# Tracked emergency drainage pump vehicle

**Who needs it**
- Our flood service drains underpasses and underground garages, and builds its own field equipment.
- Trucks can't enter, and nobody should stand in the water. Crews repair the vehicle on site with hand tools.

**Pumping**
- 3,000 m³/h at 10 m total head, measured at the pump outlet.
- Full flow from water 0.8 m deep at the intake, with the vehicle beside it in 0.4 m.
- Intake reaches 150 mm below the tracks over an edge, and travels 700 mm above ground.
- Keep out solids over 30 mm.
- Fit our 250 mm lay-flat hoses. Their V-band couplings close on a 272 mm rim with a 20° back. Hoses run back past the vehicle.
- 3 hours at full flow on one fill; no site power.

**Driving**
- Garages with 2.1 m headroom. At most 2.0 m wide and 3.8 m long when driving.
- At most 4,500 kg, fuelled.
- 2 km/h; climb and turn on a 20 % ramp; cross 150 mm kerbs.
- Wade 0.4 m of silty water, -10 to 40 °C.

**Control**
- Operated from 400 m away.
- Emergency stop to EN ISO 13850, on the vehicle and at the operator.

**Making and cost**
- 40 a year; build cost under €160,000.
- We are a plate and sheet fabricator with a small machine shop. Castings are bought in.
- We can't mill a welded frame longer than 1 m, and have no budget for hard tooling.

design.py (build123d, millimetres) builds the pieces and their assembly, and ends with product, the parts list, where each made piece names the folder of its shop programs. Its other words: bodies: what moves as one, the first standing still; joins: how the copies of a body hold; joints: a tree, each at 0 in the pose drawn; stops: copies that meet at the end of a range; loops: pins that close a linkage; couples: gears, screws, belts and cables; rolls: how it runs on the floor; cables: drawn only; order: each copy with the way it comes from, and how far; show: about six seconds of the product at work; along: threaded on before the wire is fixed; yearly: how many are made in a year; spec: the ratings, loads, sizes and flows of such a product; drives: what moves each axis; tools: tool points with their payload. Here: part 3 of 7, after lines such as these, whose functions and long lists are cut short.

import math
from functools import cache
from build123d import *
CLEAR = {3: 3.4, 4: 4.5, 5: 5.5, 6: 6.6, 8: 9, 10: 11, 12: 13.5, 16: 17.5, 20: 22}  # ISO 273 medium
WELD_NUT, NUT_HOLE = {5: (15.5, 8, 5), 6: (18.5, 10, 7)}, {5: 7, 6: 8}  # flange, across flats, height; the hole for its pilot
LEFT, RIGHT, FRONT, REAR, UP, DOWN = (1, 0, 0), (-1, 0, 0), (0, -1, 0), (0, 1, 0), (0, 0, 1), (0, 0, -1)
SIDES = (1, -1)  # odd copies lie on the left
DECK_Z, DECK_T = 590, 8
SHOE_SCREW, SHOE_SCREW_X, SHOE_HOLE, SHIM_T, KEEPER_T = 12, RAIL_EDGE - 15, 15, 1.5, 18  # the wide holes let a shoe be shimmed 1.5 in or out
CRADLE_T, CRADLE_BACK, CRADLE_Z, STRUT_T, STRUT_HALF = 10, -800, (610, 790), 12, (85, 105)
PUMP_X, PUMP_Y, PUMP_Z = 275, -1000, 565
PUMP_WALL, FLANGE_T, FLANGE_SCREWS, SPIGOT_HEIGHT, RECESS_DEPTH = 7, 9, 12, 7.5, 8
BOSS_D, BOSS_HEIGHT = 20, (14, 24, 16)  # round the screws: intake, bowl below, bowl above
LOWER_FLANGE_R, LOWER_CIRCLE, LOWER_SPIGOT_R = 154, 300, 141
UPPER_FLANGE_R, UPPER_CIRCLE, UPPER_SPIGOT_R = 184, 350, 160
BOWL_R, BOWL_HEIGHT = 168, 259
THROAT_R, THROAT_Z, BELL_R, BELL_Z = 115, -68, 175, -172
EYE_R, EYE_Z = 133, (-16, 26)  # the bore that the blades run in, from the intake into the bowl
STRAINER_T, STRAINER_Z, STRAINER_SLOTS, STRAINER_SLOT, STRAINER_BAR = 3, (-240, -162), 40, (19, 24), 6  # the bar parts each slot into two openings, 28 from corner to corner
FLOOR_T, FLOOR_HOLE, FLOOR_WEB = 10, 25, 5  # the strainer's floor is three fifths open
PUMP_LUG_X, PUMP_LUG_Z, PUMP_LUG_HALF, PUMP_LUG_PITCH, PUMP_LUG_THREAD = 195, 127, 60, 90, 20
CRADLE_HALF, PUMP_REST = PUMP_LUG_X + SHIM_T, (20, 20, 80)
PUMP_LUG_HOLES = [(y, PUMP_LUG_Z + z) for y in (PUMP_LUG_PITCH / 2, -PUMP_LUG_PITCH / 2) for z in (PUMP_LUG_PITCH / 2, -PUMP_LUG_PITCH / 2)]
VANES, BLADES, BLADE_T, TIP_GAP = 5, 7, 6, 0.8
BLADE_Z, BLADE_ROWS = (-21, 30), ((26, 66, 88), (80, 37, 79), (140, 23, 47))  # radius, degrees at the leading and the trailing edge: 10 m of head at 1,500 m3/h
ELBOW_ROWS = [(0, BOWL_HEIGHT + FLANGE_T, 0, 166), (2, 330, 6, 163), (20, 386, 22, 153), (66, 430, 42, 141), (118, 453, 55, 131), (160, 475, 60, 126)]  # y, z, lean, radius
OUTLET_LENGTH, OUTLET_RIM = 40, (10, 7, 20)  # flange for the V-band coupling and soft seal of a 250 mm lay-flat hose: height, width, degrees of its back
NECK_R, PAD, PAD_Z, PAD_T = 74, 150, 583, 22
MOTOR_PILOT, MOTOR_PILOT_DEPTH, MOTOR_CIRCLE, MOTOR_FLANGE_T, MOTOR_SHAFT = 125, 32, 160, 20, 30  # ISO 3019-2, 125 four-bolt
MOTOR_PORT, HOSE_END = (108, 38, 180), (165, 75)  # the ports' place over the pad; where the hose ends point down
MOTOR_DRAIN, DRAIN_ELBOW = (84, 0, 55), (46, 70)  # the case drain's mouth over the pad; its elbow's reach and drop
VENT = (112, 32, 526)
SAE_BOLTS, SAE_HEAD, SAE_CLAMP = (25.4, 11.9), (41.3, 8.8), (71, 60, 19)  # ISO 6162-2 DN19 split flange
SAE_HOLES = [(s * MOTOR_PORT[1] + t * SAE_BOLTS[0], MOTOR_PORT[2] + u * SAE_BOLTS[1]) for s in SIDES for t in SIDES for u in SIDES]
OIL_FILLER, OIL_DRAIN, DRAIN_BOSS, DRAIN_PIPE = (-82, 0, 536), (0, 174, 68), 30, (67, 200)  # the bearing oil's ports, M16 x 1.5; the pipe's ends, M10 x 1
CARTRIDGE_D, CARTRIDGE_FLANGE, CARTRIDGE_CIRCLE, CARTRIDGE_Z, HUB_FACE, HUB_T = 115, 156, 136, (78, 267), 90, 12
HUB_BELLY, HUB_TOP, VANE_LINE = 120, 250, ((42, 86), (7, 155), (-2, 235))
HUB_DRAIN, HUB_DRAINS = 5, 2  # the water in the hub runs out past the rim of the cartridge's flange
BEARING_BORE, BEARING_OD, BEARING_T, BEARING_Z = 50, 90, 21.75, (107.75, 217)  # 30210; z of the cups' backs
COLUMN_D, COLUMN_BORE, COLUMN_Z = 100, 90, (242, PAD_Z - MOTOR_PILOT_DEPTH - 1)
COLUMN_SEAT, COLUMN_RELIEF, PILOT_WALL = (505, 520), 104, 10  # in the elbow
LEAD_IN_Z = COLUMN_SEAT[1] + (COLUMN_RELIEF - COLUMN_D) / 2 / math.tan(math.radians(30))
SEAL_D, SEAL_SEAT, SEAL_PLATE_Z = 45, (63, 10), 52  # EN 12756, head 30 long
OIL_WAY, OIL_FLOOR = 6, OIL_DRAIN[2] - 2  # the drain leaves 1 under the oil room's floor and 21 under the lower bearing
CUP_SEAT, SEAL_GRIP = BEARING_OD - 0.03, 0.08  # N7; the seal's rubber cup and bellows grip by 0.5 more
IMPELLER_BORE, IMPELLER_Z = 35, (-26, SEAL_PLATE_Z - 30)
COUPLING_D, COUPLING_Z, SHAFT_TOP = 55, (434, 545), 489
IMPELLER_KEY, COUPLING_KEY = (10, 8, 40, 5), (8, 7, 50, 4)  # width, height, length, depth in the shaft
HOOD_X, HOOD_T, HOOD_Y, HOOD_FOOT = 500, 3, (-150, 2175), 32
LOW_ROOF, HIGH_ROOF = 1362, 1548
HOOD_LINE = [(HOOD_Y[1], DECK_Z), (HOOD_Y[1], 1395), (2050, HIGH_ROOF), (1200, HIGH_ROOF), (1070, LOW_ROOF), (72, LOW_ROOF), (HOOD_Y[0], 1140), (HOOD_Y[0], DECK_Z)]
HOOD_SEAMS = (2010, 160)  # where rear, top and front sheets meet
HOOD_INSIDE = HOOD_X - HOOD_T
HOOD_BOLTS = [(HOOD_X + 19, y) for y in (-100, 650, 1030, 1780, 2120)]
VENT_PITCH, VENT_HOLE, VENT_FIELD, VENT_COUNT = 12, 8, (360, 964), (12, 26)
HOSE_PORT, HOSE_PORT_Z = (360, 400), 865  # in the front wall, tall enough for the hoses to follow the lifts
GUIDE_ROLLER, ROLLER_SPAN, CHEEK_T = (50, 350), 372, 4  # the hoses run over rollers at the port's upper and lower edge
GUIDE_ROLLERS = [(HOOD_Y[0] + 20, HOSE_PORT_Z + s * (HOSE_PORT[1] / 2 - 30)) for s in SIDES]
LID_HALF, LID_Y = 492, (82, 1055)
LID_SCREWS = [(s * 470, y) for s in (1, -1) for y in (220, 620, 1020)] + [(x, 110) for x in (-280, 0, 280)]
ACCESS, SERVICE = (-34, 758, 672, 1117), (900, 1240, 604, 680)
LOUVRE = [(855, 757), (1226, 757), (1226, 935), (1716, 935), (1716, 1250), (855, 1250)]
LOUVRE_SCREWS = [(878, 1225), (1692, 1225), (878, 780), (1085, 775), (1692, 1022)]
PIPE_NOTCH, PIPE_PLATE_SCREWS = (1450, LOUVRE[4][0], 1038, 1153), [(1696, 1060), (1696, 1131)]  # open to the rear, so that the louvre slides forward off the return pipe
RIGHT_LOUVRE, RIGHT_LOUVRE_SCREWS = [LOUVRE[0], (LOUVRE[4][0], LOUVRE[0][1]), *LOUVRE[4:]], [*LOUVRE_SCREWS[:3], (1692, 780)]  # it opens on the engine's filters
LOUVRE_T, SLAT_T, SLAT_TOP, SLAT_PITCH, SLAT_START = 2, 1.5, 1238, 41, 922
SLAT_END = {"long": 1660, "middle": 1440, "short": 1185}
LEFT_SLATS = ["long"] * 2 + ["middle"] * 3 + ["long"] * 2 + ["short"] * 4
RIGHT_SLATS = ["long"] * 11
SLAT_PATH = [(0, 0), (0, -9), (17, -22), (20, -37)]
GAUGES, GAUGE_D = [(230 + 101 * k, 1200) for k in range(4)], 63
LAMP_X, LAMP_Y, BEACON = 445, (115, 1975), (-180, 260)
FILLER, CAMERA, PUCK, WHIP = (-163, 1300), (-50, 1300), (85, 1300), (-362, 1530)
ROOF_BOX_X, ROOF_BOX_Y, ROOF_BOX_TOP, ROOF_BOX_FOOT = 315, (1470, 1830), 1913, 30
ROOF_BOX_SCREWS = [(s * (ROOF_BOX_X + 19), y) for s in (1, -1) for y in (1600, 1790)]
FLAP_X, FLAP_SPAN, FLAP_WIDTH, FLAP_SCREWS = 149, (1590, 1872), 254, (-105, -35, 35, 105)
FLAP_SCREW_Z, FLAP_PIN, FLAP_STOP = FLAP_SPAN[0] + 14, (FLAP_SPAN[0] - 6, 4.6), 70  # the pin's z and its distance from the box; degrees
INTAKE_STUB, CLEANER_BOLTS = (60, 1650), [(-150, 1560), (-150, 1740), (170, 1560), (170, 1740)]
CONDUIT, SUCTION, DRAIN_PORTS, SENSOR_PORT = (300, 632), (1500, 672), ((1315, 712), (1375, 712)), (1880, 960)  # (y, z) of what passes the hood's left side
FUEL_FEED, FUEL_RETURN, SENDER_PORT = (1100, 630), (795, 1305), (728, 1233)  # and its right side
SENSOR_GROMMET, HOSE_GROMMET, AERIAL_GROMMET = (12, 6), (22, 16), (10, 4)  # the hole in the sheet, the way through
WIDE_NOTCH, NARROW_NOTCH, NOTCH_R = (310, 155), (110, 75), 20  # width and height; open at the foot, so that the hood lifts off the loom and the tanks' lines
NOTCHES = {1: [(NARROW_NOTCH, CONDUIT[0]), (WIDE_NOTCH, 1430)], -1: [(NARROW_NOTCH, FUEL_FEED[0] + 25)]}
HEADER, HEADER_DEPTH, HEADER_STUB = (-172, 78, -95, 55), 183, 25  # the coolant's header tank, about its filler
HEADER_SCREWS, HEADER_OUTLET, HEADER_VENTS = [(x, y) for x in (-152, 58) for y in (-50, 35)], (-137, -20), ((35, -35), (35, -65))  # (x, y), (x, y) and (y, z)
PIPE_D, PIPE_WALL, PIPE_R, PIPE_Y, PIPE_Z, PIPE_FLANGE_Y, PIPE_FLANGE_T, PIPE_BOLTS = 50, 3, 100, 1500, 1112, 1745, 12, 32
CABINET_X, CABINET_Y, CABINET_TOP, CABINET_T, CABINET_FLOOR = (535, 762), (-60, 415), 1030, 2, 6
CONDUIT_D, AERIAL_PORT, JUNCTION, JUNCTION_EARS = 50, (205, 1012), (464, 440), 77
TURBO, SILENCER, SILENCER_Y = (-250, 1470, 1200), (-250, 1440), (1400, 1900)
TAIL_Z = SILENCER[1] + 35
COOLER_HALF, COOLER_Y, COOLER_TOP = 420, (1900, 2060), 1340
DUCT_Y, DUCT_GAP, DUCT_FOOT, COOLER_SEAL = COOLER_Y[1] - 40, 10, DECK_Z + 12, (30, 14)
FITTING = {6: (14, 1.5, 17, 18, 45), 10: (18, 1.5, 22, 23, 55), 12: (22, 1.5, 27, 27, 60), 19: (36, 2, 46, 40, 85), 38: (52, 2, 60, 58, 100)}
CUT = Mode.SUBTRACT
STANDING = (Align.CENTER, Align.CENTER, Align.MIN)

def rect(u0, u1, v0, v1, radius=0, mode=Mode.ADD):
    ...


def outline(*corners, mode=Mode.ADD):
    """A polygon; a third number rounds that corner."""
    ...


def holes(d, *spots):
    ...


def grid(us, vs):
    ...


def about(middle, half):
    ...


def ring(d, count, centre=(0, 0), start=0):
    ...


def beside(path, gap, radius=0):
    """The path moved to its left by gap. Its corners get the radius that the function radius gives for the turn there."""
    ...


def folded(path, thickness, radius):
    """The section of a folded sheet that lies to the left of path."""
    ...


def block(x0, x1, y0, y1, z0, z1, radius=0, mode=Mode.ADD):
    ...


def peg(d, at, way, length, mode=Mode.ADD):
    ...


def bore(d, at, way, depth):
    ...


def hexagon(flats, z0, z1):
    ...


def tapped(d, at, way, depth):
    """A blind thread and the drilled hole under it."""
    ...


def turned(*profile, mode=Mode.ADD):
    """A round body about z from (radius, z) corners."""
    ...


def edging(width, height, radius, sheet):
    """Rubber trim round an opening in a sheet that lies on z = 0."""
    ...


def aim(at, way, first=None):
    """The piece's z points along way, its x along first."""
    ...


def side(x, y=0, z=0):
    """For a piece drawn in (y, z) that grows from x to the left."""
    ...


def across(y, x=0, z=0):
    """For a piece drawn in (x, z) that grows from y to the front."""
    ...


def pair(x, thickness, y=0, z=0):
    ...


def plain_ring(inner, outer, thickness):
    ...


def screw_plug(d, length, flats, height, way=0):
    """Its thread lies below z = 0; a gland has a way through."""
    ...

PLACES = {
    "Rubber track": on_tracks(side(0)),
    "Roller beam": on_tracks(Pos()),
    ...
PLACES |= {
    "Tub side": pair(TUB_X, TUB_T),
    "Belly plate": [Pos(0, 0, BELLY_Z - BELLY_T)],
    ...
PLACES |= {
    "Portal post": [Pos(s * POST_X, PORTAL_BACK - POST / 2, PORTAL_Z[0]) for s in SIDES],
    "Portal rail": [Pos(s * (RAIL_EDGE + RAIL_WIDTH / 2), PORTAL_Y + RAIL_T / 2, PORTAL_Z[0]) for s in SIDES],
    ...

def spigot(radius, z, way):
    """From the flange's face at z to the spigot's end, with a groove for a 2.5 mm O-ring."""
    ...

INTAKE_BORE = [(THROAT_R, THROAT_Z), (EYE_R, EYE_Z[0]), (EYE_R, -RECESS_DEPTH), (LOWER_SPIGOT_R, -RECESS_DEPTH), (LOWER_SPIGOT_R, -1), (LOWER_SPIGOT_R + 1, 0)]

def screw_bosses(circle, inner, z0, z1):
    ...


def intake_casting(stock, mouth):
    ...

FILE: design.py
def make_intake():
    """Bell and impeller housing in one casting"""
    with BuildPart() as intake:
        add(intake_casting(0, INTAKE_BORE))
        for x, y in ring(LOWER_CIRCLE, FLANGE_SCREWS, start=15):
            bore(CLEAR[8], (x, y, 0), DOWN, BOSS_HEIGHT[0])
    return intake.part


STRAINER_TURNS = [360 * (k + 0.75) / (STRAINER_SLOTS + 0.5) for k in range(STRAINER_SLOTS)]  # the seam has half a pitch more


def make_strainer_ring():
    height = STRAINER_Z[1] - STRAINER_Z[0]
    with BuildPart() as band:
        Cylinder(BELL_R + STRAINER_T, height, align=STANDING)
        Cylinder(BELL_R, height, align=STANDING, mode=CUT)
        with BuildSketch(*[Plane.YZ.rotated((0, 0, turn)).offset(BELL_R - 5) for turn in STRAINER_TURNS]):
            with Locations(*[(0, z) for z in about(height / 2, (STRAINER_SLOT[1] + STRAINER_BAR) / 2)]):
                RectangleRounded(*STRAINER_SLOT, 3)
        extrude(amount=12, mode=CUT)
    return band.part


def make_strainer_floor():
    pitch = FLOOR_HOLE + FLOOR_WEB
    spots = [((i + j % 2 / 2) * pitch, j * pitch * math.sqrt(3) / 2) for i in range(-7, 8) for j in range(-7, 8)]
    with BuildPart() as floor:
        with BuildSketch():
            Circle(BELL_R - 0.1)
            with Locations(*[spot for spot in spots if math.hypot(*spot) < BELL_R - 18]):
                RegularPolygon(FLOOR_HOLE / 2, 6, major_radius=False, rotation=30, mode=CUT)
            holes(FLOOR_HOLE - 3, *[spot for spot in spots if BELL_R - 18 < math.hypot(*spot) < BELL_R - 15])
        extrude(amount=FLOOR_T)
    return floor.part


BOWL_OUTSIDE = [(LOWER_FLANGE_R, 0), (LOWER_FLANGE_R, FLANGE_T), (147, FLANGE_T + 2), (BOWL_R, 68, 120), (BOWL_R, BOWL_HEIGHT - FLANGE_T - 2), (UPPER_FLANGE_R, BOWL_HEIGHT - FLANGE_T), (UPPER_FLANGE_R, BOWL_HEIGHT)]
BOWL_INSIDE = [(153, BOWL_HEIGHT + SPIGOT_HEIGHT), (153, BOWL_HEIGHT - 3, 6), (BOWL_R - PUMP_WALL, BOWL_HEIGHT - 14, 12), (BOWL_R - PUMP_WALL, 78, 110), (EYE_R, EYE_Z[1]), (EYE_R, -SPIGOT_HEIGHT)]
HUB_SHELL = [(81, SEAL_PLATE_Z), (89, SEAL_PLATE_Z), (92, HUB_BELLY, 150), (67, HUB_TOP), (60, HUB_TOP), (84, HUB_BELLY + 2, 60), (84, HUB_FACE + HUB_T, 4), (CARTRIDGE_D / 2, HUB_FACE + HUB_T), (CARTRIDGE_D / 2, HUB_FACE), (81, HUB_FACE)]


def blade_section(x, *points, thickness=PUMP_WALL):
    with BuildSketch(Plane.YZ.offset(x)) as section:
        SlotArc(Edge.make_three_point_arc(*points), thickness)
    return section.sketch


def bowl_core_parts():
    """The hub's guide vanes"""
    with BuildPart() as vane:
        extrude(blade_section(50, *VANE_LINE), amount=125)
        turned((88, 76), (BOWL_R - 4, 76), (BOWL_R - 4, HUB_TOP), (63.5, HUB_TOP), (88, HUB_BELLY), mode=Mode.INTERSECT)
    return [vane.part.rotate(Axis.Z, 360 * (k + 0.5) / VANES) for k in range(VANES)]


def pump_lugs(face):
    for s in SIDES:
        with BuildPart() as pad:
            with BuildSketch(Plane.YZ.offset(s * face)):
                with Locations((0, PUMP_LUG_Z)):
                    RectangleRounded(2 * PUMP_LUG_HALF - 0.07 * (face - PUMP_LUG_X), 2 * PUMP_LUG_HALF - 0.07 * (face - PUMP_LUG_X), 8)
            extrude(amount=-s * (face - 140), taper=-2)
            with BuildSketch(Plane.YZ.offset(s * face)):  # cored out between the bolts
                with Locations((0, PUMP_LUG_Z)):
                    for turn in (0, 90):
                        RectangleRounded(2 * (PUMP_LUG_HALF - PUMP_WALL), PUMP_LUG_PITCH - 30, 6, rotation=turn)
            extrude(amount=-s * (face - 140), mode=CUT)
            Cylinder(BOWL_R - 4, BOWL_HEIGHT, align=STANDING, mode=CUT)
        add(pad.part)


def bowl_details(face, stock):
    pump_lugs(face)
    screw_bosses(LOWER_CIRCLE, 145, -stock, BOSS_HEIGHT[1])
    screw_bosses(UPPER_CIRCLE - 4, BOWL_R - 3, BOWL_HEIGHT - BOSS_HEIGHT[2], BOWL_HEIGHT - 2)
    add(bowl_core_parts())
    peg(DRAIN_BOSS, OIL_DRAIN, FRONT, 14)


def make_bowl():
    with BuildPart() as bowl:
        turned(*spigot(LOWER_SPIGOT_R, 0, -1)[::-1], *BOWL_OUTSIDE, *spigot(UPPER_SPIGOT_R, BOWL_HEIGHT, 1), *BOWL_INSIDE)
        bowl_details(PUMP_LUG_X, 0)
        turned(*HUB_SHELL)
        for x, y in ring(LOWER_CIRCLE, FLANGE_SCREWS, start=15):
            tapped(8, (x, y, 0), UP, 14)
        for x, y in ring(UPPER_CIRCLE, FLANGE_SCREWS, start=15):
            bore(8, (x, y, BOWL_HEIGHT), DOWN, BOSS_HEIGHT[2])
        for x, y in ring(CARTRIDGE_CIRCLE, 4, start=45):
            bore(8, (x, y, HUB_FACE), UP, HUB_T)
        for x, y in ring(CARTRIDGE_FLANGE, HUB_DRAINS):
            bore(HUB_DRAIN, (x, y, HUB_FACE), UP, HUB_T + HUB_DRAIN)
        for s in SIDES:
            for y, z in PUMP_LUG_HOLES:
                tapped(12, (s * PUMP_LUG_X, y, z), (-s, 0, 0), PUMP_LUG_THREAD)
        bore(16, OIL_DRAIN, FRONT, 30)
        bore(14.5, OIL_DRAIN, FRONT, 95)  # on through the hub, for the drain pipe
    return bowl.part


def elbow_plane(row):
    y, z, lean, _ = row
    sin, cos = math.sin(math.radians(lean)), math.cos(math.radians(lean))
    return Plane(origin=(0, y, z), x_dir=(0, cos, -sin), z_dir=(0, sin, cos))


def elbow_body(wall):
    """The bend and its outlet; with wall, the water in them."""
    with BuildPart() as bend:
        for row in ELBOW_ROWS:
            with BuildSketch(elbow_plane(row)):
                Circle(row[3] - wall)
        loft()
        with Locations(elbow_plane(ELBOW_ROWS[-1])):
            Cylinder(ELBOW_ROWS[-1][3] - wall, OUTLET_LENGTH, align=STANDING)
    return bend.part


def elbow_outside(stock):
    """All that stands above the flange, with its draft from x = 0; stock lies on the faces that are milled."""
    with BuildPart() as body:
        add(elbow_body(0))
        with Locations(elbow_plane(ELBOW_ROWS[-1]).offset(OUTLET_LENGTH)):
            r, (high, wide, back) = ELBOW_ROWS[-1][3], OUTLET_RIM
            turned((r - 2, 0), (r + high, 0), (r + high, -wide), (r - 2, -wide - (high + 2) * math.tan(math.radians(back))))
        with Locations(aim(OIL_FILLER, LEFT)):
            Cone(14, 16, 20, align=STANDING)
        turned((0, 440), (NECK_R + 20, 440), (NECK_R + 16, 490), (NECK_R, 525, 60), (NECK_R, PAD_Z - 5), (0, PAD_Z - 5))
        for s in SIDES:
            with BuildSketch(Plane.YZ):
                rect(*about(0, PAD / 2 + 2), PAD_Z - PAD_T, PAD_Z + 2 * stock + 2)
            extrude(amount=s * (PAD / 2 + 1), taper=1.5)
        with BuildSketch(Plane.XY.offset(VENT[2] - 85)):  # boss for the vent
            outline((30, VENT[1] - 16), (VENT[0] + 14, VENT[1] - 13, 12), (VENT[0] + 14, VENT[1] + 13, 12), (30, VENT[1] + 16))
        boss = extrude(amount=95, mode=Mode.PRIVATE)
        add(split(boss, Plane(origin=VENT, z_dir=(0.04, 0, 1)), Keep.BOTTOM, mode=Mode.PRIVATE))
    return body.part


def elbow_inside():
    with BuildPart() as room:
        add(elbow_body(PUMP_WALL))
        wall, floor = MOTOR_PILOT / 2 + PILOT_WALL, PAD_Z - MOTOR_PILOT_DEPTH - PILOT_WALL  # the boss round the column and the motor's pilot
        turned((0, COLUMN_SEAT[0]), (COLUMN_RELIEF / 2 + PILOT_WALL, COLUMN_SEAT[0]), (wall, floor), (wall, PAD_Z), (0, PAD_Z), mode=CUT)
    return room.part

def make_elbow():
    base = ELBOW_ROWS[0]
    with BuildPart() as elbow:
        add(elbow_outside(0))
        add(elbow_inside(), mode=CUT)
        turned((UPPER_SPIGOT_R + 1, BOWL_HEIGHT), (UPPER_FLANGE_R, BOWL_HEIGHT), (UPPER_FLANGE_R, base[1]), (base[3] - PUMP_WALL, base[1]), (base[3] - PUMP_WALL, BOWL_HEIGHT + RECESS_DEPTH),
               (UPPER_SPIGOT_R, BOWL_HEIGHT + RECESS_DEPTH), (UPPER_SPIGOT_R, BOWL_HEIGHT + 1))
        block(-80, 80, -80, 80, PAD_Z, PAD_Z + 10, mode=CUT)
        bore(MOTOR_PILOT + 0.1, (0, 0, PAD_Z), DOWN, MOTOR_PILOT_DEPTH + 0.2)
        bore(COLUMN_D, (0, 0, PAD_Z), DOWN, 100)
        turned((0, COLUMN_SEAT[1]), (COLUMN_D / 2, COLUMN_SEAT[1]), (COLUMN_RELIEF / 2, LEAD_IN_Z), (COLUMN_RELIEF / 2, PAD_Z), (0, PAD_Z), mode=CUT)  # the O-rings pass the filler untouched
        bore(16, OIL_FILLER, LEFT, 16)
        bore(14.5, OIL_FILLER, LEFT, 35)
        for x, y in ring(MOTOR_CIRCLE, 4, start=45):
            tapped(12, (x, y, PAD_Z), DOWN, 18)
        for x, y in ring(UPPER_CIRCLE, FLANGE_SCREWS, start=15):
            bore(CLEAR[8], (x, y, BOWL_HEIGHT), UP, FLANGE_T)
        bore(22, (*VENT[:2], VENT[2] - 1), UP, 30)  # spot face
        bore(12, (*VENT[:2], VENT[2]), DOWN, 17)
        bore(10.2, (*VENT[:2], VENT[2]), DOWN, 80)
    return elbow.part


IMPELLER_HUB = [(30, IMPELLER_Z[0]), (52, -8, 60), (88, 46), (80, 46), (58, 18, 6), (33, 18), (32, IMPELLER_Z[1])]


def impeller_tip(z, stock=0):
    """The blades' radius follows the intake's cone and the bore above it."""
    return THROAT_R - TIP_GAP + stock + (EYE_R - THROAT_R) * min((z - THROAT_Z) / (EYE_Z[0] - THROAT_Z), 1)


def blade_line(leading, trailing):
    """Three points of the arc that rises between these angles."""
    first, middle, last = (math.radians(angle) for angle in (leading, (leading + trailing) / 2, trailing))
    radius = (BLADE_Z[1] - BLADE_Z[0]) / (math.cos(first) - math.cos(last))
    return [(radius * (math.sin(angle) - math.sin(middle)), BLADE_Z[0] + radius * (math.cos(first) - math.cos(angle))) for angle in (first, middle, last)]


def impeller_blades(stock):
    with BuildPart() as blades:
        blade = loft([blade_section(x, *blade_line(*angles), thickness=BLADE_T) for x, *angles in BLADE_ROWS], mode=Mode.PRIVATE)
        with PolarLocations(0, BLADES, start_angle=45):
            add(blade)
        turned((24, THROAT_Z), *[(impeller_tip(z, stock), z) for z in (THROAT_Z, EYE_Z[0], 42)], (82, 42), (58, 10), (24, 10), mode=Mode.INTERSECT)
    return blades.solids()


def keyway(key, d, z0, z1, s=1):
    """In a hub of bore d, toward +x or -x."""
    block(0, s * (d / 2 + key[1] - key[3] + 0.3), *about(0, key[0] / 2), z0, z1, mode=CUT)


def make_impeller():
    """It turns clockwise seen from the motor, which tightens its bolt"""
    with BuildPart() as impeller:
        turned((IMPELLER_BORE / 2, IMPELLER_Z[0]), *IMPELLER_HUB, (IMPELLER_BORE / 2, IMPELLER_Z[1]))
        add(impeller_blades(0))
        for s in SIDES:
            keyway(IMPELLER_KEY, IMPELLER_BORE, *IMPELLER_Z, s)
    return impeller.part


COLLAR_TOP, UPPER_CONE = BEARING_Z[0] - BEARING_T, BEARING_Z[1] + BEARING_T
SHAFT_THREAD = (UPPER_CONE - 1, UPPER_CONE + 15)  # M50 x 1.5
SHAFT_STEPS = [(IMPELLER_BORE - 0.05, IMPELLER_Z[0] + 1), (SEAL_D, IMPELLER_Z[1]), (60, COLLAR_TOP - 6), (BEARING_BORE + 0.02, COLLAR_TOP), (48, BEARING_Z[0] + 2),
               (BEARING_BORE, BEARING_Z[1] - 2), (45, SHAFT_THREAD[1]), (MOTOR_SHAFT - 0.05, COUPLING_Z[0])]  # diameter, from z
KEY_Z = ((IMPELLER_Z[0] + IMPELLER_Z[1]) / 2, (COUPLING_Z[0] + SHAFT_TOP) / 2, SHAFT_TOP + 30)


def shaft_profile():
    ends = [z for _, z in SHAFT_STEPS[1:]] + [SHAFT_TOP]
    steps = [corner for (d, z0), z1 in zip(SHAFT_STEPS, ends) for corner in ((d / 2, z0), (d / 2, z1))]
    (r0, z0), (r1, z1) = steps[0], steps[-1]
    lead_in = [(SEAL_D / 2 - 1, IMPELLER_Z[1]), (SEAL_D / 2, IMPELLER_Z[1] + 3)]  # for the seal's bellows
    return [(r0 - 1, z0), (r0, z0 + 1), steps[1], *lead_in, *steps[3:-1], (r1, z1 - 1), (r1 - 1, z1)]


def keyseat(key, d, z, s=1):
    with BuildPart() as seat:
        with BuildSketch(Plane.YZ.offset(s * (d / 2 - key[3]))):
            with Locations((0, z)):
                SlotOverall(key[2], key[0], rotation=90)
        extrude(amount=s * key[1])
    add(seat.part, mode=CUT)


def make_pump_shaft():
    with BuildPart() as shaft:
        turned((0, SHAFT_STEPS[0][1]), *shaft_profile(), (0, SHAFT_TOP))
        tapped(12, (0, 0, SHAFT_STEPS[0][1]), UP, 26)
        bore(4, (0, 0, SHAFT_TOP), DOWN, 2)  # centre hole
        for s in SIDES:
            keyseat(IMPELLER_KEY, IMPELLER_BORE, KEY_Z[0], s)
        keyseat(COUPLING_KEY, MOTOR_SHAFT, KEY_Z[1])
    return shaft.part


def make_impeller_washer():
    with BuildPart() as washer:
        with BuildSketch():
            Circle(28)
            Circle(CLEAR[12] / 2, mode=CUT)
        extrude(amount=8)
    return washer.part


CARTRIDGE_OUTSIDE = [(CARTRIDGE_FLANGE / 2, CARTRIDGE_Z[0]), (CARTRIDGE_FLANGE / 2, HUB_FACE), (CARTRIDGE_D / 2 - 0.03, HUB_FACE), (CARTRIDGE_D / 2 - 0.03, CARTRIDGE_Z[1] - 1), (CARTRIDGE_D / 2 - 1, CARTRIDGE_Z[1])]
CARTRIDGE_UPPER = [(COLUMN_D / 2 + 1, CARTRIDGE_Z[1]), (COLUMN_D / 2, CARTRIDGE_Z[1] - 2), (COLUMN_D / 2, COLUMN_Z[0]), (CUP_SEAT / 2, COLUMN_Z[0]), (CUP_SEAT / 2, BEARING_Z[1]), (40, BEARING_Z[1])]
CARTRIDGE_LOWER = [(40, BEARING_Z[0]), (CUP_SEAT / 2, BEARING_Z[0]), (CUP_SEAT / 2, CARTRIDGE_Z[0] + 1), (CUP_SEAT / 2 + 1, CARTRIDGE_Z[0])]
SEAL_DRAIN = ((10, 13), (9, 16), (OIL_WAY, 55))  # diameter and depth of the thread, its core hole and the way on into the well


def make_cartridge():
    with BuildPart() as housing:
        turned(*CARTRIDGE_OUTSIDE, *CARTRIDGE_UPPER, *CARTRIDGE_LOWER)
        for x, y in ring(CARTRIDGE_CIRCLE, 4, start=45):
            bore(CLEAR[8], (x, y, CARTRIDGE_Z[0]), UP, HUB_FACE - CARTRIDGE_Z[0])
    return housing.part


def make_seal_plate():
    """Water and grit that pass the seal settle in its well, under the bearings, and are drained from there"""
    top = CARTRIDGE_Z[0]
    with BuildPart() as cover:
        turned((SEAL_SEAT[0] / 2 + 1, SEAL_PLATE_Z), (CARTRIDGE_FLANGE / 2, SEAL_PLATE_Z), (CARTRIDGE_FLANGE / 2, top), *spigot(BEARING_OD / 2, top, 1), (33, top + SPIGOT_HEIGHT), (33, OIL_FLOOR), (24, OIL_FLOOR),
               (24, SEAL_PLATE_Z + SEAL_SEAT[1]), (SEAL_SEAT[0] / 2, SEAL_PLATE_Z + SEAL_SEAT[1]), (SEAL_SEAT[0] / 2, SEAL_PLATE_Z + 1))
        for x, y in ring(CARTRIDGE_CIRCLE, 4, start=45):
            bore(CLEAR[8], (x, y, SEAL_PLATE_Z), UP, top - SEAL_PLATE_Z)
        for d, depth in SEAL_DRAIN:
            bore(d, (0, CARTRIDGE_FLANGE / 2, OIL_DRAIN[2]), FRONT, depth)
    return cover.part


COLUMN_GROOVES = (COLUMN_Z[0] + 10, COLUMN_SEAT[0] + 6)


def make_column():
    """Column and cartridge take 1.45 l of oil, which leaves a fifth of them to air; the motor closes them, with sealant under its flange"""
    r = COLUMN_D / 2 - 0.05
    grooves = [corner for z in COLUMN_GROOVES for corner in ((r, z), (COLUMN_D / 2 - 2, z), (COLUMN_D / 2 - 2, z + 3.15), (r, z + 3.15))]
    with BuildPart() as tube:
        turned((COLUMN_BORE / 2, COLUMN_Z[0]), (r - 1, COLUMN_Z[0]), (r, COLUMN_Z[0] + 1), *grooves, (r, COLUMN_Z[1] - 1), (r - 1, COLUMN_Z[1]), (COLUMN_BORE / 2, COLUMN_Z[1]))
        for x, y in ring(2, 4):
            bore(12, (0, 0, OIL_FILLER[2]), (x, y, 0), COLUMN_D)
    return tube.part


def make_oil_drain_pipe():
    """It leads from the seal plate's well across the water to the outside"""
    return plain_ring(OIL_WAY, 10, DRAIN_PIPE[1] - DRAIN_PIPE[0])


def make_oil_drain_cap():
    """The pipe's end lies on z = 0"""
    with BuildPart() as cap:
        hexagon(14, -9, 4)
        bore(10, (0, 0, 0), DOWN, 9)
    return cap.part


def make_coupling():
    r, (z0, z1) = MOTOR_SHAFT / 2, COUPLING_Z
    with BuildPart() as sleeve:
        turned((r + 1, z0), (COUPLING_D / 2 - 1, z0), (COUPLING_D / 2, z0 + 1), (COUPLING_D / 2, z1 - 1), (COUPLING_D / 2 - 1, z1), (r + 1, z1), (r, z1 - 1), (r, z0 + 1))
        keyway(COUPLING_KEY, MOTOR_SHAFT, z0, z1)
        bore(6, (r, 0, KEY_Z[1]), LEFT, COUPLING_D)
    return sleeve.part


def make_bearing_cup():
    """Its back lies on z = 0."""
    with BuildPart() as cup:
        turned((36.7, 0), (BEARING_OD / 2, 0, 1.5), (BEARING_OD / 2, 17), (41.6, 17))
    return cup.part


def make_bearing_cone():
    with BuildPart() as cone:
        turned((BEARING_BORE / 2, 1.75), (30, 1.75), (30, 4), (37.8, 4), (41.5, 16.9), (35, 18.5), (35, BEARING_T), (BEARING_BORE / 2, BEARING_T, 1.5))
    return cone.part


def make_seal_seat():
    with BuildPart() as seat:
        r = (SEAL_SEAT[0] + SEAL_GRIP) / 2
        turned((23.5, 0), (r, 0), (r, SEAL_SEAT[1]), (23.5, SEAL_SEAT[1]))
    return seat.part


def make_seal_head():
    """Face, bellows and spring."""
    length, r = SEAL_PLATE_Z - IMPELLER_Z[1], (SEAL_D - SEAL_GRIP) / 2
    coils = [corner for z in (4, 9, 14, 19) for corner in ((27, z), (30, z + 1.5), (27, z + 3))]
    with BuildPart() as head:
        turned((r, 0), (30.5, 0), (30.5, 3), (27, 3), *coils, (27, 23), (30.5, 23), (30.5, length - 3), (28, length - 3), (28, length), (24, length), (24, length - 3), (r, length - 3))
    return head.part


def make_pump_motor():
    """Bent-axis piston motor; its flange lies on z = 0 and it leans toward +x."""
    lean = Vector(math.sin(math.radians(30)), 0, math.cos(math.radians(30)))
    knee = Vector(0, 0, 62)
    with BuildPart() as motor:
        turned((0, -MOTOR_PILOT_DEPTH), (MOTOR_PILOT / 2 - 1, -MOTOR_PILOT_DEPTH), (MOTOR_PILOT / 2, 1 - MOTOR_PILOT_DEPTH), (MOTOR_PILOT / 2, 0), (64, 0), (64, 70, 10), (40, 100), (0, 100))
        block(*about(0, PAD / 2), *about(0, PAD / 2), 0, MOTOR_FLANGE_T, 16)
        with Locations(aim(knee, lean, REAR)):
            Cone(62, 54, 100, align=STANDING)
        with BuildSketch(Plane(aim(knee + lean * 92, lean, REAR))):
            RectangleRounded(132, 104, 18)
        extrude(amount=34)
        for u, v in grid(about(0, 50), about(0, 37)):  # screws of the port plate
            peg(18, Plane(aim(knee, lean, REAR)).from_local_coords((u, v, 120)), lean, 14)
        block(50, MOTOR_PORT[0], *about(0, 2 * MOTOR_PORT[1]), *about(MOTOR_PORT[2], SAE_CLAMP[1] / 2), 3)
        block(-84, -50, -22, 22, 24, 76, 6)  # flushing valve, its neck and its relief valve
        peg(18, (-70, 0, 76), UP, 16)
        block(-82, -40, -16, 16, 90, 122, 4)
        peg(16, (-82, 0, 106), RIGHT, 8)
        peg(26, MOTOR_DRAIN, RIGHT, 34)
        bore(18, MOTOR_DRAIN, RIGHT, 14)
        for s in SIDES:  # plugs of the spare drain ports
            peg(28, (0, s * 60, 48), (0, s, 0), 10)
            bore(10, (0, s * 70, 48), (0, -s, 0), 5)
        for y in about(0, MOTOR_PORT[1]):
            bore(19, (MOTOR_PORT[0], y, MOTOR_PORT[2]), RIGHT, 18)
        for y, z in SAE_HOLES:
            bore(10, (MOTOR_PORT[0], y, z), RIGHT, 18)
        for x, y in ring(MOTOR_CIRCLE, 4, start=45):
            bore(CLEAR[12], (x, y, 0), UP, MOTOR_FLANGE_T)
        bore(MOTOR_SHAFT + 0.1, (0, 0, -MOTOR_PILOT_DEPTH), UP, 60)
        bore(50.1, (0, 0, 0), UP, 40)
    return motor.part


def make_motor_shaft():
    low = SHAFT_TOP + 2 - PAD_Z
    with BuildPart() as shaft:
        turned((0, low), (MOTOR_SHAFT / 2 - 1, low), (MOTOR_SHAFT / 2 - 0.02, low + 1), (MOTOR_SHAFT / 2 - 0.02, 0.1), (25, 0.1), (25, 39.9), (0, 39.9))
        keyseat(COUPLING_KEY, MOTOR_SHAFT, KEY_Z[2] - PAD_Z)
    return shaft.part


def swept_elbow(d, start, reach, drop, radius, ferrule):
    """A hose fitting's tube runs along z and turns toward +x, where the ferrule is crimped on."""
    with BuildPart() as bend:
        with BuildLine(Plane.XZ):
            FilletPolyline((0, start), (0, reach), (drop, reach), radius=radius)
        with BuildSketch(Plane.XY.offset(start)):
            Circle(d / 2)
        sweep()
        peg(ferrule, (drop, 0, reach), RIGHT, 50)
    add(bend.part)


def make_hose_end():
    """Its flange head lies on z = 0."""
    with BuildPart() as end:
        swept_elbow(27, 0, HOSE_END[0] - MOTOR_PORT[0], MOTOR_PORT[2] - HOSE_END[1], 42, 38)
        peg(SAE_HEAD[0], (0, 0, 0), UP, SAE_HEAD[1])
    return end.part


def make_drain_elbow():
    """Its thread lies below z = 0."""
    with BuildPart() as end:
        swept_elbow(10, 0, *DRAIN_ELBOW, 18, FITTING[6][3])
        add(screw_plug(18, 12, 22, 16))
    return end.part


def make_flange_half():
    """It stands 0.3 off the port's face, so that its screws bear on the hose end."""
    length, width, high = SAE_CLAMP
    with BuildPart() as clamp:
        with BuildSketch(Plane.XY.offset(0.3)):
            outline((-length / 2, 0.5), (length / 2, 0.5), (length / 2, 20, 6), (12, width / 2, 10), (-12, width / 2, 10), (-length / 2, 20, 6))
            Circle(16, mode=CUT)
            holes(CLEAR[10], *grid(about(0, SAE_BOLTS[0]), SAE_BOLTS[1:]))
        extrude(amount=high - 0.3)
        bore(SAE_HEAD[0] + 0.7, (0, 0, 0), UP, SAE_HEAD[1])
    return clamp.part


def make_vent_valve():
    with BuildPart() as valve:
        turned((0, -12), (6, -12), (6, 0), (9.5, 0), (9.5, 36), (18, 38), (18, 90, 6), (7, 94), (7, 108), (10, 108), (10, 118), (0, 118))
        peg(16, (0, 0, 24), LEFT, 24)
    return valve.part


def on_pumps(*places):
    return [Pos(s * PUMP_X, PUMP_Y, PUMP_Z) * place for s in SIDES for place in places]


def on_motors(*places):
    """The motors lean toward each other."""
    return [Pos(s * PUMP_X, PUMP_Y, PUMP_Z + PAD_Z) * Rot(0, 0, 180 * (s > 0)) * place for s in SIDES for place in places]


def key_place(key, d, z, s=1):
    return aim((s * (d / 2 - key[3]), 0, z), (s, 0, 0), UP)


PLACES |= {name: on_pumps(Pos()) for name in ("Intake", "Bowl", "Elbow", "Impeller", "Pump shaft", "Cartridge", "Seal plate", "Column", "Coupling")}
PLACES |= {
    "Strainer ring": [Pos(s * PUMP_X, PUMP_Y, PUMP_Z + STRAINER_Z[0]) * Rot(0, 0, seam) for s, seam in zip(SIDES, (-53, 127))],
    "Strainer floor": on_pumps(Pos(0, 0, STRAINER_Z[0] + 2)),
    "Intake screw": on_pumps(*[aim((x, y, -BOSS_HEIGHT[0]), DOWN) for x, y in ring(LOWER_CIRCLE, FLANGE_SCREWS, start=15)]),
    "Elbow screw": on_pumps(*[Pos(x, y, BOWL_HEIGHT + FLANGE_T) for x, y in ring(UPPER_CIRCLE, FLANGE_SCREWS, start=15)]),
    "Intake O-ring": on_pumps(Pos(0, 0, -3.4)),
    "Elbow O-ring": on_pumps(Pos(0, 0, BOWL_HEIGHT + 3.4)),
    "Seal plate O-ring": on_pumps(Pos(0, 0, CARTRIDGE_Z[0] + 3.4)),
    "Column O-ring": on_pumps(*[Pos(0, 0, z + 1.6) for z in COLUMN_GROOVES]),
    "Cartridge screw": on_pumps(*[aim((x, y, SEAL_PLATE_Z), DOWN) for x, y in ring(CARTRIDGE_CIRCLE, 4, start=45)]),
    "Bearing cup": on_pumps(aim((0, 0, BEARING_Z[0]), DOWN), Pos(0, 0, BEARING_Z[1])),
    "Bearing cone": on_pumps(aim((0, 0, BEARING_Z[0]), DOWN), Pos(0, 0, BEARING_Z[1])),
    "Bearing nut": on_pumps(Pos(0, 0, UPPER_CONE)),
    "Seal seat": on_pumps(Pos(0, 0, SEAL_PLATE_Z)),
    "Seal head": on_pumps(Pos(0, 0, IMPELLER_Z[1])),
    "Impeller key": on_pumps(*[key_place(IMPELLER_KEY, IMPELLER_BORE, KEY_Z[0], s) for s in SIDES]),
    "Coupling key": on_pumps(*[key_place(COUPLING_KEY, MOTOR_SHAFT, z) for z in KEY_Z[1:]]),
    "Coupling screw": on_pumps(key_place(COUPLING_KEY, MOTOR_SHAFT, KEY_Z[1]) * Pos(0, 0, COUPLING_KEY[1] + 8)),
    "Impeller washer": on_pumps(Pos(0, 0, IMPELLER_Z[0] - 8)),
    "Impeller bolt": on_pumps(aim((0, 0, IMPELLER_Z[0] - 8), DOWN)),
    "Pump motor": on_motors(Pos()),
    "Motor shaft": on_pumps(Pos(0, 0, PAD_Z)),
    "Motor screw": on_motors(*[Pos(x, y, MOTOR_FLANGE_T) for x, y in ring(MOTOR_CIRCLE, 4, start=45)]),
    "Hose end": on_motors(*[aim((MOTOR_PORT[0], y, MOTOR_PORT[2]), LEFT, DOWN) for y in about(0, MOTOR_PORT[1])]),
    "Drain elbow": on_motors(aim(MOTOR_DRAIN, LEFT, DOWN)),
    "Flange half": on_motors(*[aim((MOTOR_PORT[0], y, MOTOR_PORT[2]), LEFT, way) for way in (REAR, FRONT) for y in about(0, MOTOR_PORT[1])]),
    "Flange screw": on_motors(*[side(MOTOR_PORT[0] + SAE_CLAMP[2], y, z) for y, z in SAE_HOLES]),
    "Oil filler plug": on_pumps(aim(OIL_FILLER, RIGHT)),
    "Oil drain gland": on_pumps(aim(OIL_DRAIN, REAR)),
    **{name: on_pumps(aim((0, y, OIL_DRAIN[2]), REAR)) for name, y in zip(("Oil drain pipe", "Oil drain cap"), DRAIN_PIPE)},
    "Vent valve": on_pumps(Pos(*VENT[:2], VENT[2] - 1)),
    "Pump rest": on_pumps(*[across(PUMP_LUG_HALF, x, PUMP_LUG_Z - PUMP_LUG_HALF - 1 - PUMP_REST[1] / 2) for x in about(0, CRADLE_HALF - PUMP_REST[0] / 2)]),
    "Cradle shim": on_pumps(*pair(PUMP_LUG_X, SHIM_T)),
    **{name: on_pumps(*[aim((s * (CRADLE_HALF + CRADLE_T + out), y, z), (s, 0, 0)) for s in SIDES for y, z in PUMP_LUG_HOLES]) for name, out in (("Cradle washer", 0), ("Cradle bolt", 2.5))},
}


# ---------------------------------------------------------------- hood
def corner_screws(y0, y1, z0, z1):
    return grid((y0 + 22, y1 - 22), (z0 + 22, z1 - 22) if z1 - z0 > 100 else ((z0 + z1) / 2,))


def hood_side(s):
    with BuildPart() as wall:
        with BuildSketch(Plane.XZ.offset(-HOOD_Y[1])):
            folded([(0, HIGH_ROOF), (0, DECK_Z), (HOOD_T + HOOD_FOOT, DECK_Z)], HOOD_T, HOOD_T)
        extrude(amount=HOOD_Y[1] - HOOD_Y[0])
        with BuildSketch(Plane.YZ):
            outline(*HOOD_LINE)
            outline(*[corner[:2] + (10,) for corner in beside(LOUVRE if s > 0 else RIGHT_LOUVRE, 40)], mode=CUT)
            holes(NUT_HOLE[6], *(LOUVRE_SCREWS if s > 0 else RIGHT_LOUVRE_SCREWS))
            for (width, height), y in NOTCHES[s]:
                rect(*about(y, width / 2), *about(DECK_Z, height), NOTCH_R, CUT)
            if s > 0:
                rect(ACCESS[0] + 42, ACCESS[1] - 42, ACCESS[2] + 42, ACCESS[3] - 42, 15, CUT)
                rect(SERVICE[0] + 42, SERVICE[1] - 42, SERVICE[2] + 14, SERVICE[3] - 12, 15, CUT)
                holes(NUT_HOLE[6], *corner_screws(*ACCESS), *corner_screws(*SERVICE), *PIPE_PLATE_SCREWS)
                holes(GAUGE_D + 1, *GAUGES)
                holes(SENSOR_GROMMET[0], SENSOR_PORT)
            else:
                holes(HOSE_GROMMET[0], FUEL_RETURN)
                holes(SENSOR_GROMMET[0], SENDER_PORT)
        extrude(amount=2 * HOOD_FOOT, both=True, mode=Mode.INTERSECT)
        for x, y in HOOD_BOLTS:
            bore(CLEAR[8], (x - HOOD_INSIDE, y, DECK_Z), UP, HOOD_T)
        if s < 0:
            mirror(about=Plane.YZ, mode=Mode.REPLACE)
    return wall.part


def make_left_hood_side():
    return hood_side(1)


def make_right_hood_side():
    return hood_side(-1)


def hood_sheet(path):
    with BuildPart() as sheet:
        with BuildSketch(Plane.YZ):
            folded(path, HOOD_T, HOOD_T)
        extrude(amount=HOOD_INSIDE, both=True)
    return sheet.part


def make_hood_front():
    knee = HOOD_LINE[6][1] - 10
    with BuildSketch() as wall:
        rect(-HOOD_INSIDE, HOOD_INSIDE, DECK_Z, knee)
        with Locations((0, HOSE_PORT_Z)):
            Rectangle(*HOSE_PORT, mode=CUT)
    vents = [Pos(s * VENT_FIELD[0], VENT_FIELD[1]) * spot * Wire.make_rect(VENT_HOLE, VENT_HOLE) for s in SIDES for spot in GridLocations(VENT_PITCH, VENT_PITCH, *VENT_COUNT).local_locations]
    perforated = Face(wall.face().outer_wire(), wall.face().inner_wires() + vents)
    with BuildPart() as front:
        add(hood_sheet([(HOOD_SEAMS[1], LOW_ROOF), *HOOD_LINE[5:7], (HOOD_Y[0], knee)]))
        for x, y in LID_SCREWS[6:]:
            bore(NUT_HOLE[6], (x, y, LOW_ROOF), DOWN, HOOD_T)
        for s in SIDES:
            bore(30, (s * LAMP_X, LAMP_Y[0], LOW_ROOF), DOWN, HOOD_T)
        extrude(across(HOOD_Y[0] + HOOD_T) * perforated, amount=HOOD_T, dir=FRONT)
    return front.part


def make_hood_top():
    with BuildPart() as top:
        add(hood_sheet([(HOOD_SEAMS[0], HIGH_ROOF), *HOOD_LINE[3:5], (HOOD_SEAMS[1], LOW_ROOF)]))
        with BuildSketch(Plane.XY.offset(HIGH_ROOF)):
            for d, spots in ((CLEAR[8], [CAMERA, PUCK, WHIP, *grid(about(0, LAMP_X), LAMP_Y[1:]), *CLEANER_BOLTS]), (NUT_HOLE[6], ROOF_BOX_SCREWS), (61, [FILLER]), (104, [INTAKE_STUB]),
                             (CLEAR[6], [(FILLER[0] + x, FILLER[1] + y) for x, y in HEADER_SCREWS])):
                with Locations(*spots):
                    Circle(d / 2)
        extrude(amount=-HOOD_T, mode=CUT)
        with BuildSketch(Plane.XY.offset(LOW_ROOF)):
            rect(-440, 440, HOOD_SEAMS[1] + 40, LID_Y[1] - 60, 20)
            with Locations(*LID_SCREWS[:6]):
                Circle(NUT_HOLE[6] / 2)
        extrude(amount=-HOOD_T, mode=CUT)
    return top.part


def make_hood_rear():
    with BuildPart() as rear:
        add(hood_sheet([*HOOD_LINE[:3], (HOOD_SEAMS[0], HIGH_ROOF)]))
        with BuildSketch(Plane.XZ.offset(-HOOD_Y[1])):  # the cooling air leaves here
            with Locations((0, 990)):
                with GridLocations(290, 45, 3, 16):
                    SlotOverall(265, 30)
        extrude(amount=HOOD_T, mode=CUT)
        (y0, z0), (y1, z1) = HOOD_LINE[1:3]
        bore(120, (SILENCER[0], y0 + (y1 - y0) * (TAIL_Z - z0) / (z1 - z0), TAIL_Z), (0, z0 - z1, y1 - y0), 2 * HOOD_T)
    return rear.part


def make_cooler_duct():
    """It leads the cooler's hot air to the rear slots, and keeps it from the fan"""
    x, top = COOLER_HALF + DUCT_GAP, COOLER_TOP + DUCT_GAP
    with BuildPart() as duct:
        with BuildSketch(Plane.XZ.offset(HOOD_T - HOOD_Y[1])):
            folded([(-x, DUCT_FOOT), (-x, top), (x, top), (x, DUCT_FOOT)], HOOD_T, HOOD_T)
        extrude(amount=HOOD_Y[1] - HOOD_T - DUCT_Y)
    return duct.part


def make_cooler_seal():
    """Drawn at its free height; the duct squeezes it"""
    width, high = COOLER_SEAL
    with BuildPart() as strip:
        with BuildSketch():
            rect(*about(0, COOLER_HALF + high), DUCT_FOOT, COOLER_TOP + high)
            rect(-COOLER_HALF, COOLER_HALF, DECK_Z, COOLER_TOP, mode=CUT)
        extrude(amount=width)
    return strip.part


def make_roller_cheek():
    with BuildPart() as cheek:
        with BuildSketch():
            rect(HOOD_Y[0] + HOOD_T, HOOD_Y[0] + 40, *about(HOSE_PORT_Z, HOSE_PORT[1] / 2 - 10), 3)
            holes(CLEAR[8], *GUIDE_ROLLERS)
        extrude(amount=CHEEK_T)
    return cheek.part


def make_hose_roller():
    r, half = GUIDE_ROLLER[0] / 2, GUIDE_ROLLER[1] / 2
    with BuildPart() as shell:
        turned((7.1, -half), (r, -half, 3), (r, half, 3), (7.1, half), (7.1, half - 14.8), (10.1, half - 14.8), (10.1, 14.8 - half), (7.1, 14.8 - half))
    return shell.part


def make_hose_roller_axle():
    end, collar = ROLLER_SPAN / 2, GUIDE_ROLLER[1] / 2 - 15
    with BuildPart() as shaft:
        turned((0, -end), (7, -end), (7, -collar), (10, -collar), (10, collar), (7, collar), (7, end), (0, end))
        for s in SIDES:
            bore(8, (0, 0, s * end), (0, 0, -s), 15)
    return shaft.part


def make_hood_lid():
    with BuildPart() as lid:
        with BuildSketch():
            rect(-LID_HALF, LID_HALF, *LID_Y, 6)
            holes(CLEAR[6], *LID_SCREWS)
            holes(CLEAR[8], BEACON, *grid(about(0, LAMP_X), LAMP_Y[:1]))
        extrude(amount=HOOD_T)
    return lid.part


def cover(span):
    with BuildPart() as sheet:
        with BuildSketch():
            rect(*span, 3)
            holes(CLEAR[6], *corner_screws(*span))
        extrude(amount=LOUVRE_T)
    return sheet.part


def make_access_plate():
    return cover(ACCESS)


def make_service_plate():
    return cover(SERVICE)


def louvre_frame(edge, screws, slats):
    with BuildPart() as frame:
        with BuildSketch():
            outline(*edge)
            for k, kind in enumerate(slats):
                top = SLAT_TOP - SLAT_PITCH * k
                rect(SLAT_START + 6, SLAT_END[kind] - 6, top - 38, top - 12, 3, CUT)
            holes(CLEAR[6], *screws)
            if "middle" in slats:
                rect(*PIPE_NOTCH, mode=CUT)
        extrude(amount=LOUVRE_T)
    return frame.part


def make_left_louvre():
    return louvre_frame(LOUVRE, LOUVRE_SCREWS, LEFT_SLATS)


def make_pipe_plate():
    """It fills the louvre's notch, and stays on the hood with the return pipe."""
    y0, y1, z0, z1 = PIPE_NOTCH
    with BuildPart() as sheet:
        with BuildSketch():
            rect(y0 + 2, y1, z0 + 2, z1 - 2, 3)
            holes(PIPE_D + 12, (PIPE_Y, PIPE_Z))
            holes(CLEAR[6], *PIPE_PLATE_SCREWS)
        extrude(amount=LOUVRE_T)
    return sheet.part


def notch_edging(width, height):
    """It ends over the bend of the hood's foot"""
    with BuildPart() as trim:
        add(edging(width, 2 * height, NOTCH_R, HOOD_T))
        split(bisect_by=Plane.ZX.offset(8))
    return trim.part


def make_right_louvre():
    return louvre_frame(RIGHT_LOUVRE, RIGHT_LOUVRE_SCREWS, RIGHT_SLATS)


def slat(kind):
    with BuildPart() as blade:
        with BuildSketch():
            folded(SLAT_PATH, SLAT_T, SLAT_T)
        extrude(amount=(SLAT_END[kind] - SLAT_START) / 2, both=True)
    return blade.part


def make_long_slat():
    return slat("long")


def make_middle_slat():
    return slat("middle")


def make_short_slat():
    return slat("short")


def make_pipe_grommet():
    with BuildPart() as collar:
        turned((PIPE_D / 2, -4), (35, -4), (35, 0), (PIPE_D / 2 + 6, 0), (PIPE_D / 2 + 6, LOUVRE_T), (37, LOUVRE_T), (37, 55, 4), (PIPE_D / 2, 60))
    return collar.part


def make_sleeve_clamp():
    with BuildPart() as clamp:
        add(plain_ring(73.6, 75.6, 12))
        peg(10, (-12, 42, 6), LEFT, 24)  # worm screw
    return clamp.part

def make_conduit_sleeve():
    """From the cabinet's inner face into the hood"""
    r = CONDUIT_D / 2
    with BuildPart() as sleeve:
        turned((r - 3, -3), (r + 2, -3), (r + 2, 0), (r, 0), (r, CABINET_T), (r + 4, CABINET_T), (r + 4, CABINET_T + 3), (r, CABINET_T + 3), (r, 45), (r - 3, 45))
    return sleeve.part


def grommet(hole, way, sheet=HOOD_T):
    r, lip = hole / 2, hole / 2 + 0.8
    with BuildPart() as bush:
        turned((way / 2, -2), (r, -2), (lip, 0), (r, 0), (r, sheet), (lip, sheet), (r, sheet + 2), (way / 2, sheet + 2))
    return bush.part


def make_roof_box():
    x, foot = ROOF_BOX_X, ROOF_BOX_X + ROOF_BOX_FOOT
    with BuildPart() as shell:
        with BuildSketch(Plane.XZ.offset(-ROOF_BOX_Y[1])):
            folded([(foot, HIGH_ROOF + HOOD_T), (x, HIGH_ROOF + HOOD_T), (x, ROOF_BOX_TOP), (-x, ROOF_BOX_TOP), (-x, HIGH_ROOF + HOOD_T), (-foot, HIGH_ROOF + HOOD_T)], HOOD_T, HOOD_T)
        extrude(amount=ROOF_BOX_Y[1] - ROOF_BOX_Y[0])
        for x, y in ROOF_BOX_SCREWS:
            bore(CLEAR[6], (x, y, HIGH_ROOF), UP, HOOD_T)
    return shell.part


def roof_box_end():
    x, top = ROOF_BOX_X - HOOD_T, ROOF_BOX_TOP - HOOD_T
    outline((-x, HIGH_ROOF), (x, HIGH_ROOF), (x, top, 4), (-x, top, 4))


def make_roof_box_front():
    with BuildPart() as face:
        with BuildSketch():
            roof_box_end()
            for s in SIDES:
                rect(*about(s * FLAP_X, FLAP_WIDTH / 2 - 10), FLAP_SPAN[0] + 4, FLAP_SPAN[1] - 10, 4, CUT)
        extrude(amount=HOOD_T)
    return face.part


def make_roof_box_rear():
    """The engine breathes through it"""
    with BuildPart() as face:
        with BuildSketch():
            roof_box_end()
            with Locations((0, 1740)):
                with GridLocations(280, 36, 2, 7):
                    SlotOverall(240, 18, mode=CUT)
        extrude(amount=HOOD_T)
    return face.part


def make_roof_flap():
    with BuildPart() as flap:
        with BuildSketch():
            rect(*about(0, FLAP_WIDTH / 2), *FLAP_SPAN, 3)
            holes(NUT_HOLE[5], *grid(FLAP_SCREWS, [FLAP_SCREW_Z]))
        extrude(amount=HOOD_T)
    return flap.part


def make_flap_rim():
    with BuildPart() as rim:
        with BuildSketch():
            rect(*about(0, FLAP_WIDTH / 2 + 10), FLAP_SPAN[0], FLAP_SPAN[1] + 10)
            rect(*about(0, FLAP_WIDTH / 2 + 2), HIGH_ROOF, FLAP_SPAN[1] + 2, 3, CUT)
        extrude(amount=HOOD_T)
    return rim.part


def make_box_handle():
    """It lies folded down."""
    with BuildPart() as handle:
        with BuildSketch(Plane.XY.offset(2)):
            rect(-35, 35, -38, 3, 12)
            rect(-29, 29, -32, -3, 6, CUT)
        extrude(amount=6)
        fillet(handle.edges().filter_by(Plane.XY), 2)
        block(-18, 18, -9, 9, 0, 10, 3)
    return handle.part


def flap_hinge(moving):
    """One leaf of a stop hinge, in the flap's coordinates."""
    y, out = FLAP_PIN
    with BuildPart() as leaf:
        block(*about(0, FLAP_WIDTH / 2), y, y + (28 if moving else -22), *((HOOD_T, HOOD_T + 1.5) if moving else (0, 1.5)))
        peg(9, (-FLAP_WIDTH / 2, y, out), LEFT, FLAP_WIDTH)
        for k in range(moving, 9, 2):
            block((k / 9 - 0.5) * FLAP_WIDTH - 0.2, ((k + 1) / 9 - 0.5) * FLAP_WIDTH + 0.2, y - 5, y + 5, -1, 10, mode=CUT)
        for x in FLAP_SCREWS * moving:
            bore(CLEAR[5], (x, FLAP_SCREW_Z, 0), UP, 10)
    return leaf.part


def make_flap_magnet():
    with BuildPart() as catch:
        block(-25, 25, -14, 10, -14, -HOOD_T)
        block(-25, 25, -14, -0.2, -HOOD_T, 0)
    return catch.part


def make_box_corner():
    with BuildPart() as corner:
        with BuildSketch():
            outline((0, 0), (-45, 0), (-45, -16), (-16, -16), (-16, -45), (0, -45))
        extrude(amount=HOOD_T)
    return corner.part


# ---------------------------------------------------------------- lamps, gauges and aerials; each stands on z = 0 with its stud below
def stud():
    peg(8, (0, 0, 0), DOWN, 14)


def make_work_lamp():
    with BuildPart() as lamp:
        with BuildSketch(Plane.XZ.offset(-22)):
            rect(-56, 56, 26, 98, 16)
        extrude(amount=44)
        with BuildSketch(Plane.XZ.offset(22)):
            rect(-47, 47, 35, 89, 9)
        extrude(amount=-5, mode=CUT)
        for x in range(-40, 41, 16):  # cooling ribs
            block(x - 2, x + 2, 22, 36, 36, 88)
        block(-16, 16, -14, 14, 0, 27, 4)
        stud()
    return lamp.part


def make_lamp_lens():
    with BuildPart() as lens:
        with BuildSketch(Plane.XZ.offset(17)):
            rect(-47, 47, 35, 89, 9)
        extrude(amount=3)
        for x in range(-36, 37, 18):
            block(x - 5, x + 5, -22, -20, 42, 82)
    return lens.part


def make_beacon_base():
    with BuildPart() as base:
        peg(104, (0, 0, 0), UP, 30)
        stud()
    return base.part


def make_beacon_dome():
    with BuildPart() as dome:
        turned((0, 30), (50, 30), (48, 100, 8), (0, 100))
    return dome.part


def make_camera():
    with BuildPart() as camera:
        peg(56, (-45, 0, 36), LEFT, 90)
        fillet(camera.edges().filter_by(GeomType.CIRCLE), 8)
        peg(30, (0, 0, 36), FRONT, 34)
        block(-18, 18, -14, 14, 0, 14, 4)
        stud()
    return camera.part


def make_puck_aerial():
    with BuildPart() as puck:
        turned((0, 0), (62, 0), (62, 8), (34, 27, 40), (0, 27))
        stud()
    return puck.part


def make_whip_aerial():
    with BuildPart() as whip:
        turned((0, 0), (11, 0), (11, 22), (6, 30), (5, 335, 3), (0, 335))
        stud()
    return whip.part


def make_radio_aerial():
    with BuildPart() as aerial:
        turned((0, 0), (38, 0), (38, 14, 8), (12, 28), (6, 48), (2, 70), (1.2, 200), (0, 200))
    return aerial.part


def make_gauge():
    with BuildPart() as case:
        turned((0, -50), (7, -50), (7, -32), (GAUGE_D / 2, -32), (GAUGE_D / 2, 0), (38, 0), (38, 8, 4), (29, 10), (29, 6), (31, 6), (31, 3), (0, 3))
    return case.part


def make_gauge_dial():
    with BuildPart() as dial:
        peg(62, (0, 0, 3), UP, 3)
        with BuildSketch(Plane.XY.offset(6)):
            with PolarLocations(24, 9, start_angle=-45, angular_range=270, endpoint=True):
                Rectangle(7, 1.5)
        extrude(amount=-0.5, mode=CUT)
        with BuildSketch(Plane.XY.offset(6)):
            Rectangle(34, 2.5, rotation=50)
        extrude(amount=1.5)
    return dial.part


def make_header_tank():
    """It holds 3.5 l cold and 4.8 hot. Its neck comes up through the roof at z = 0; the fill line leaves its floor, and two vent lines come in at the top"""
    with BuildPart() as tank:
        block(*HEADER, -HEADER_DEPTH, -HOOD_T, 12)
        peg(60, (0, 0, -HOOD_T), UP, 34 + HOOD_T)
        peg(25, (*HEADER_OUTLET, -HEADER_DEPTH), DOWN, HEADER_STUB)
        for y, z in HEADER_VENTS:
            peg(8, (HEADER[1], y, z), LEFT, HEADER_STUB)
        for x, y in HEADER_SCREWS:
            bore(6, (x, y, -HOOD_T), DOWN, 15)
    return tank.part
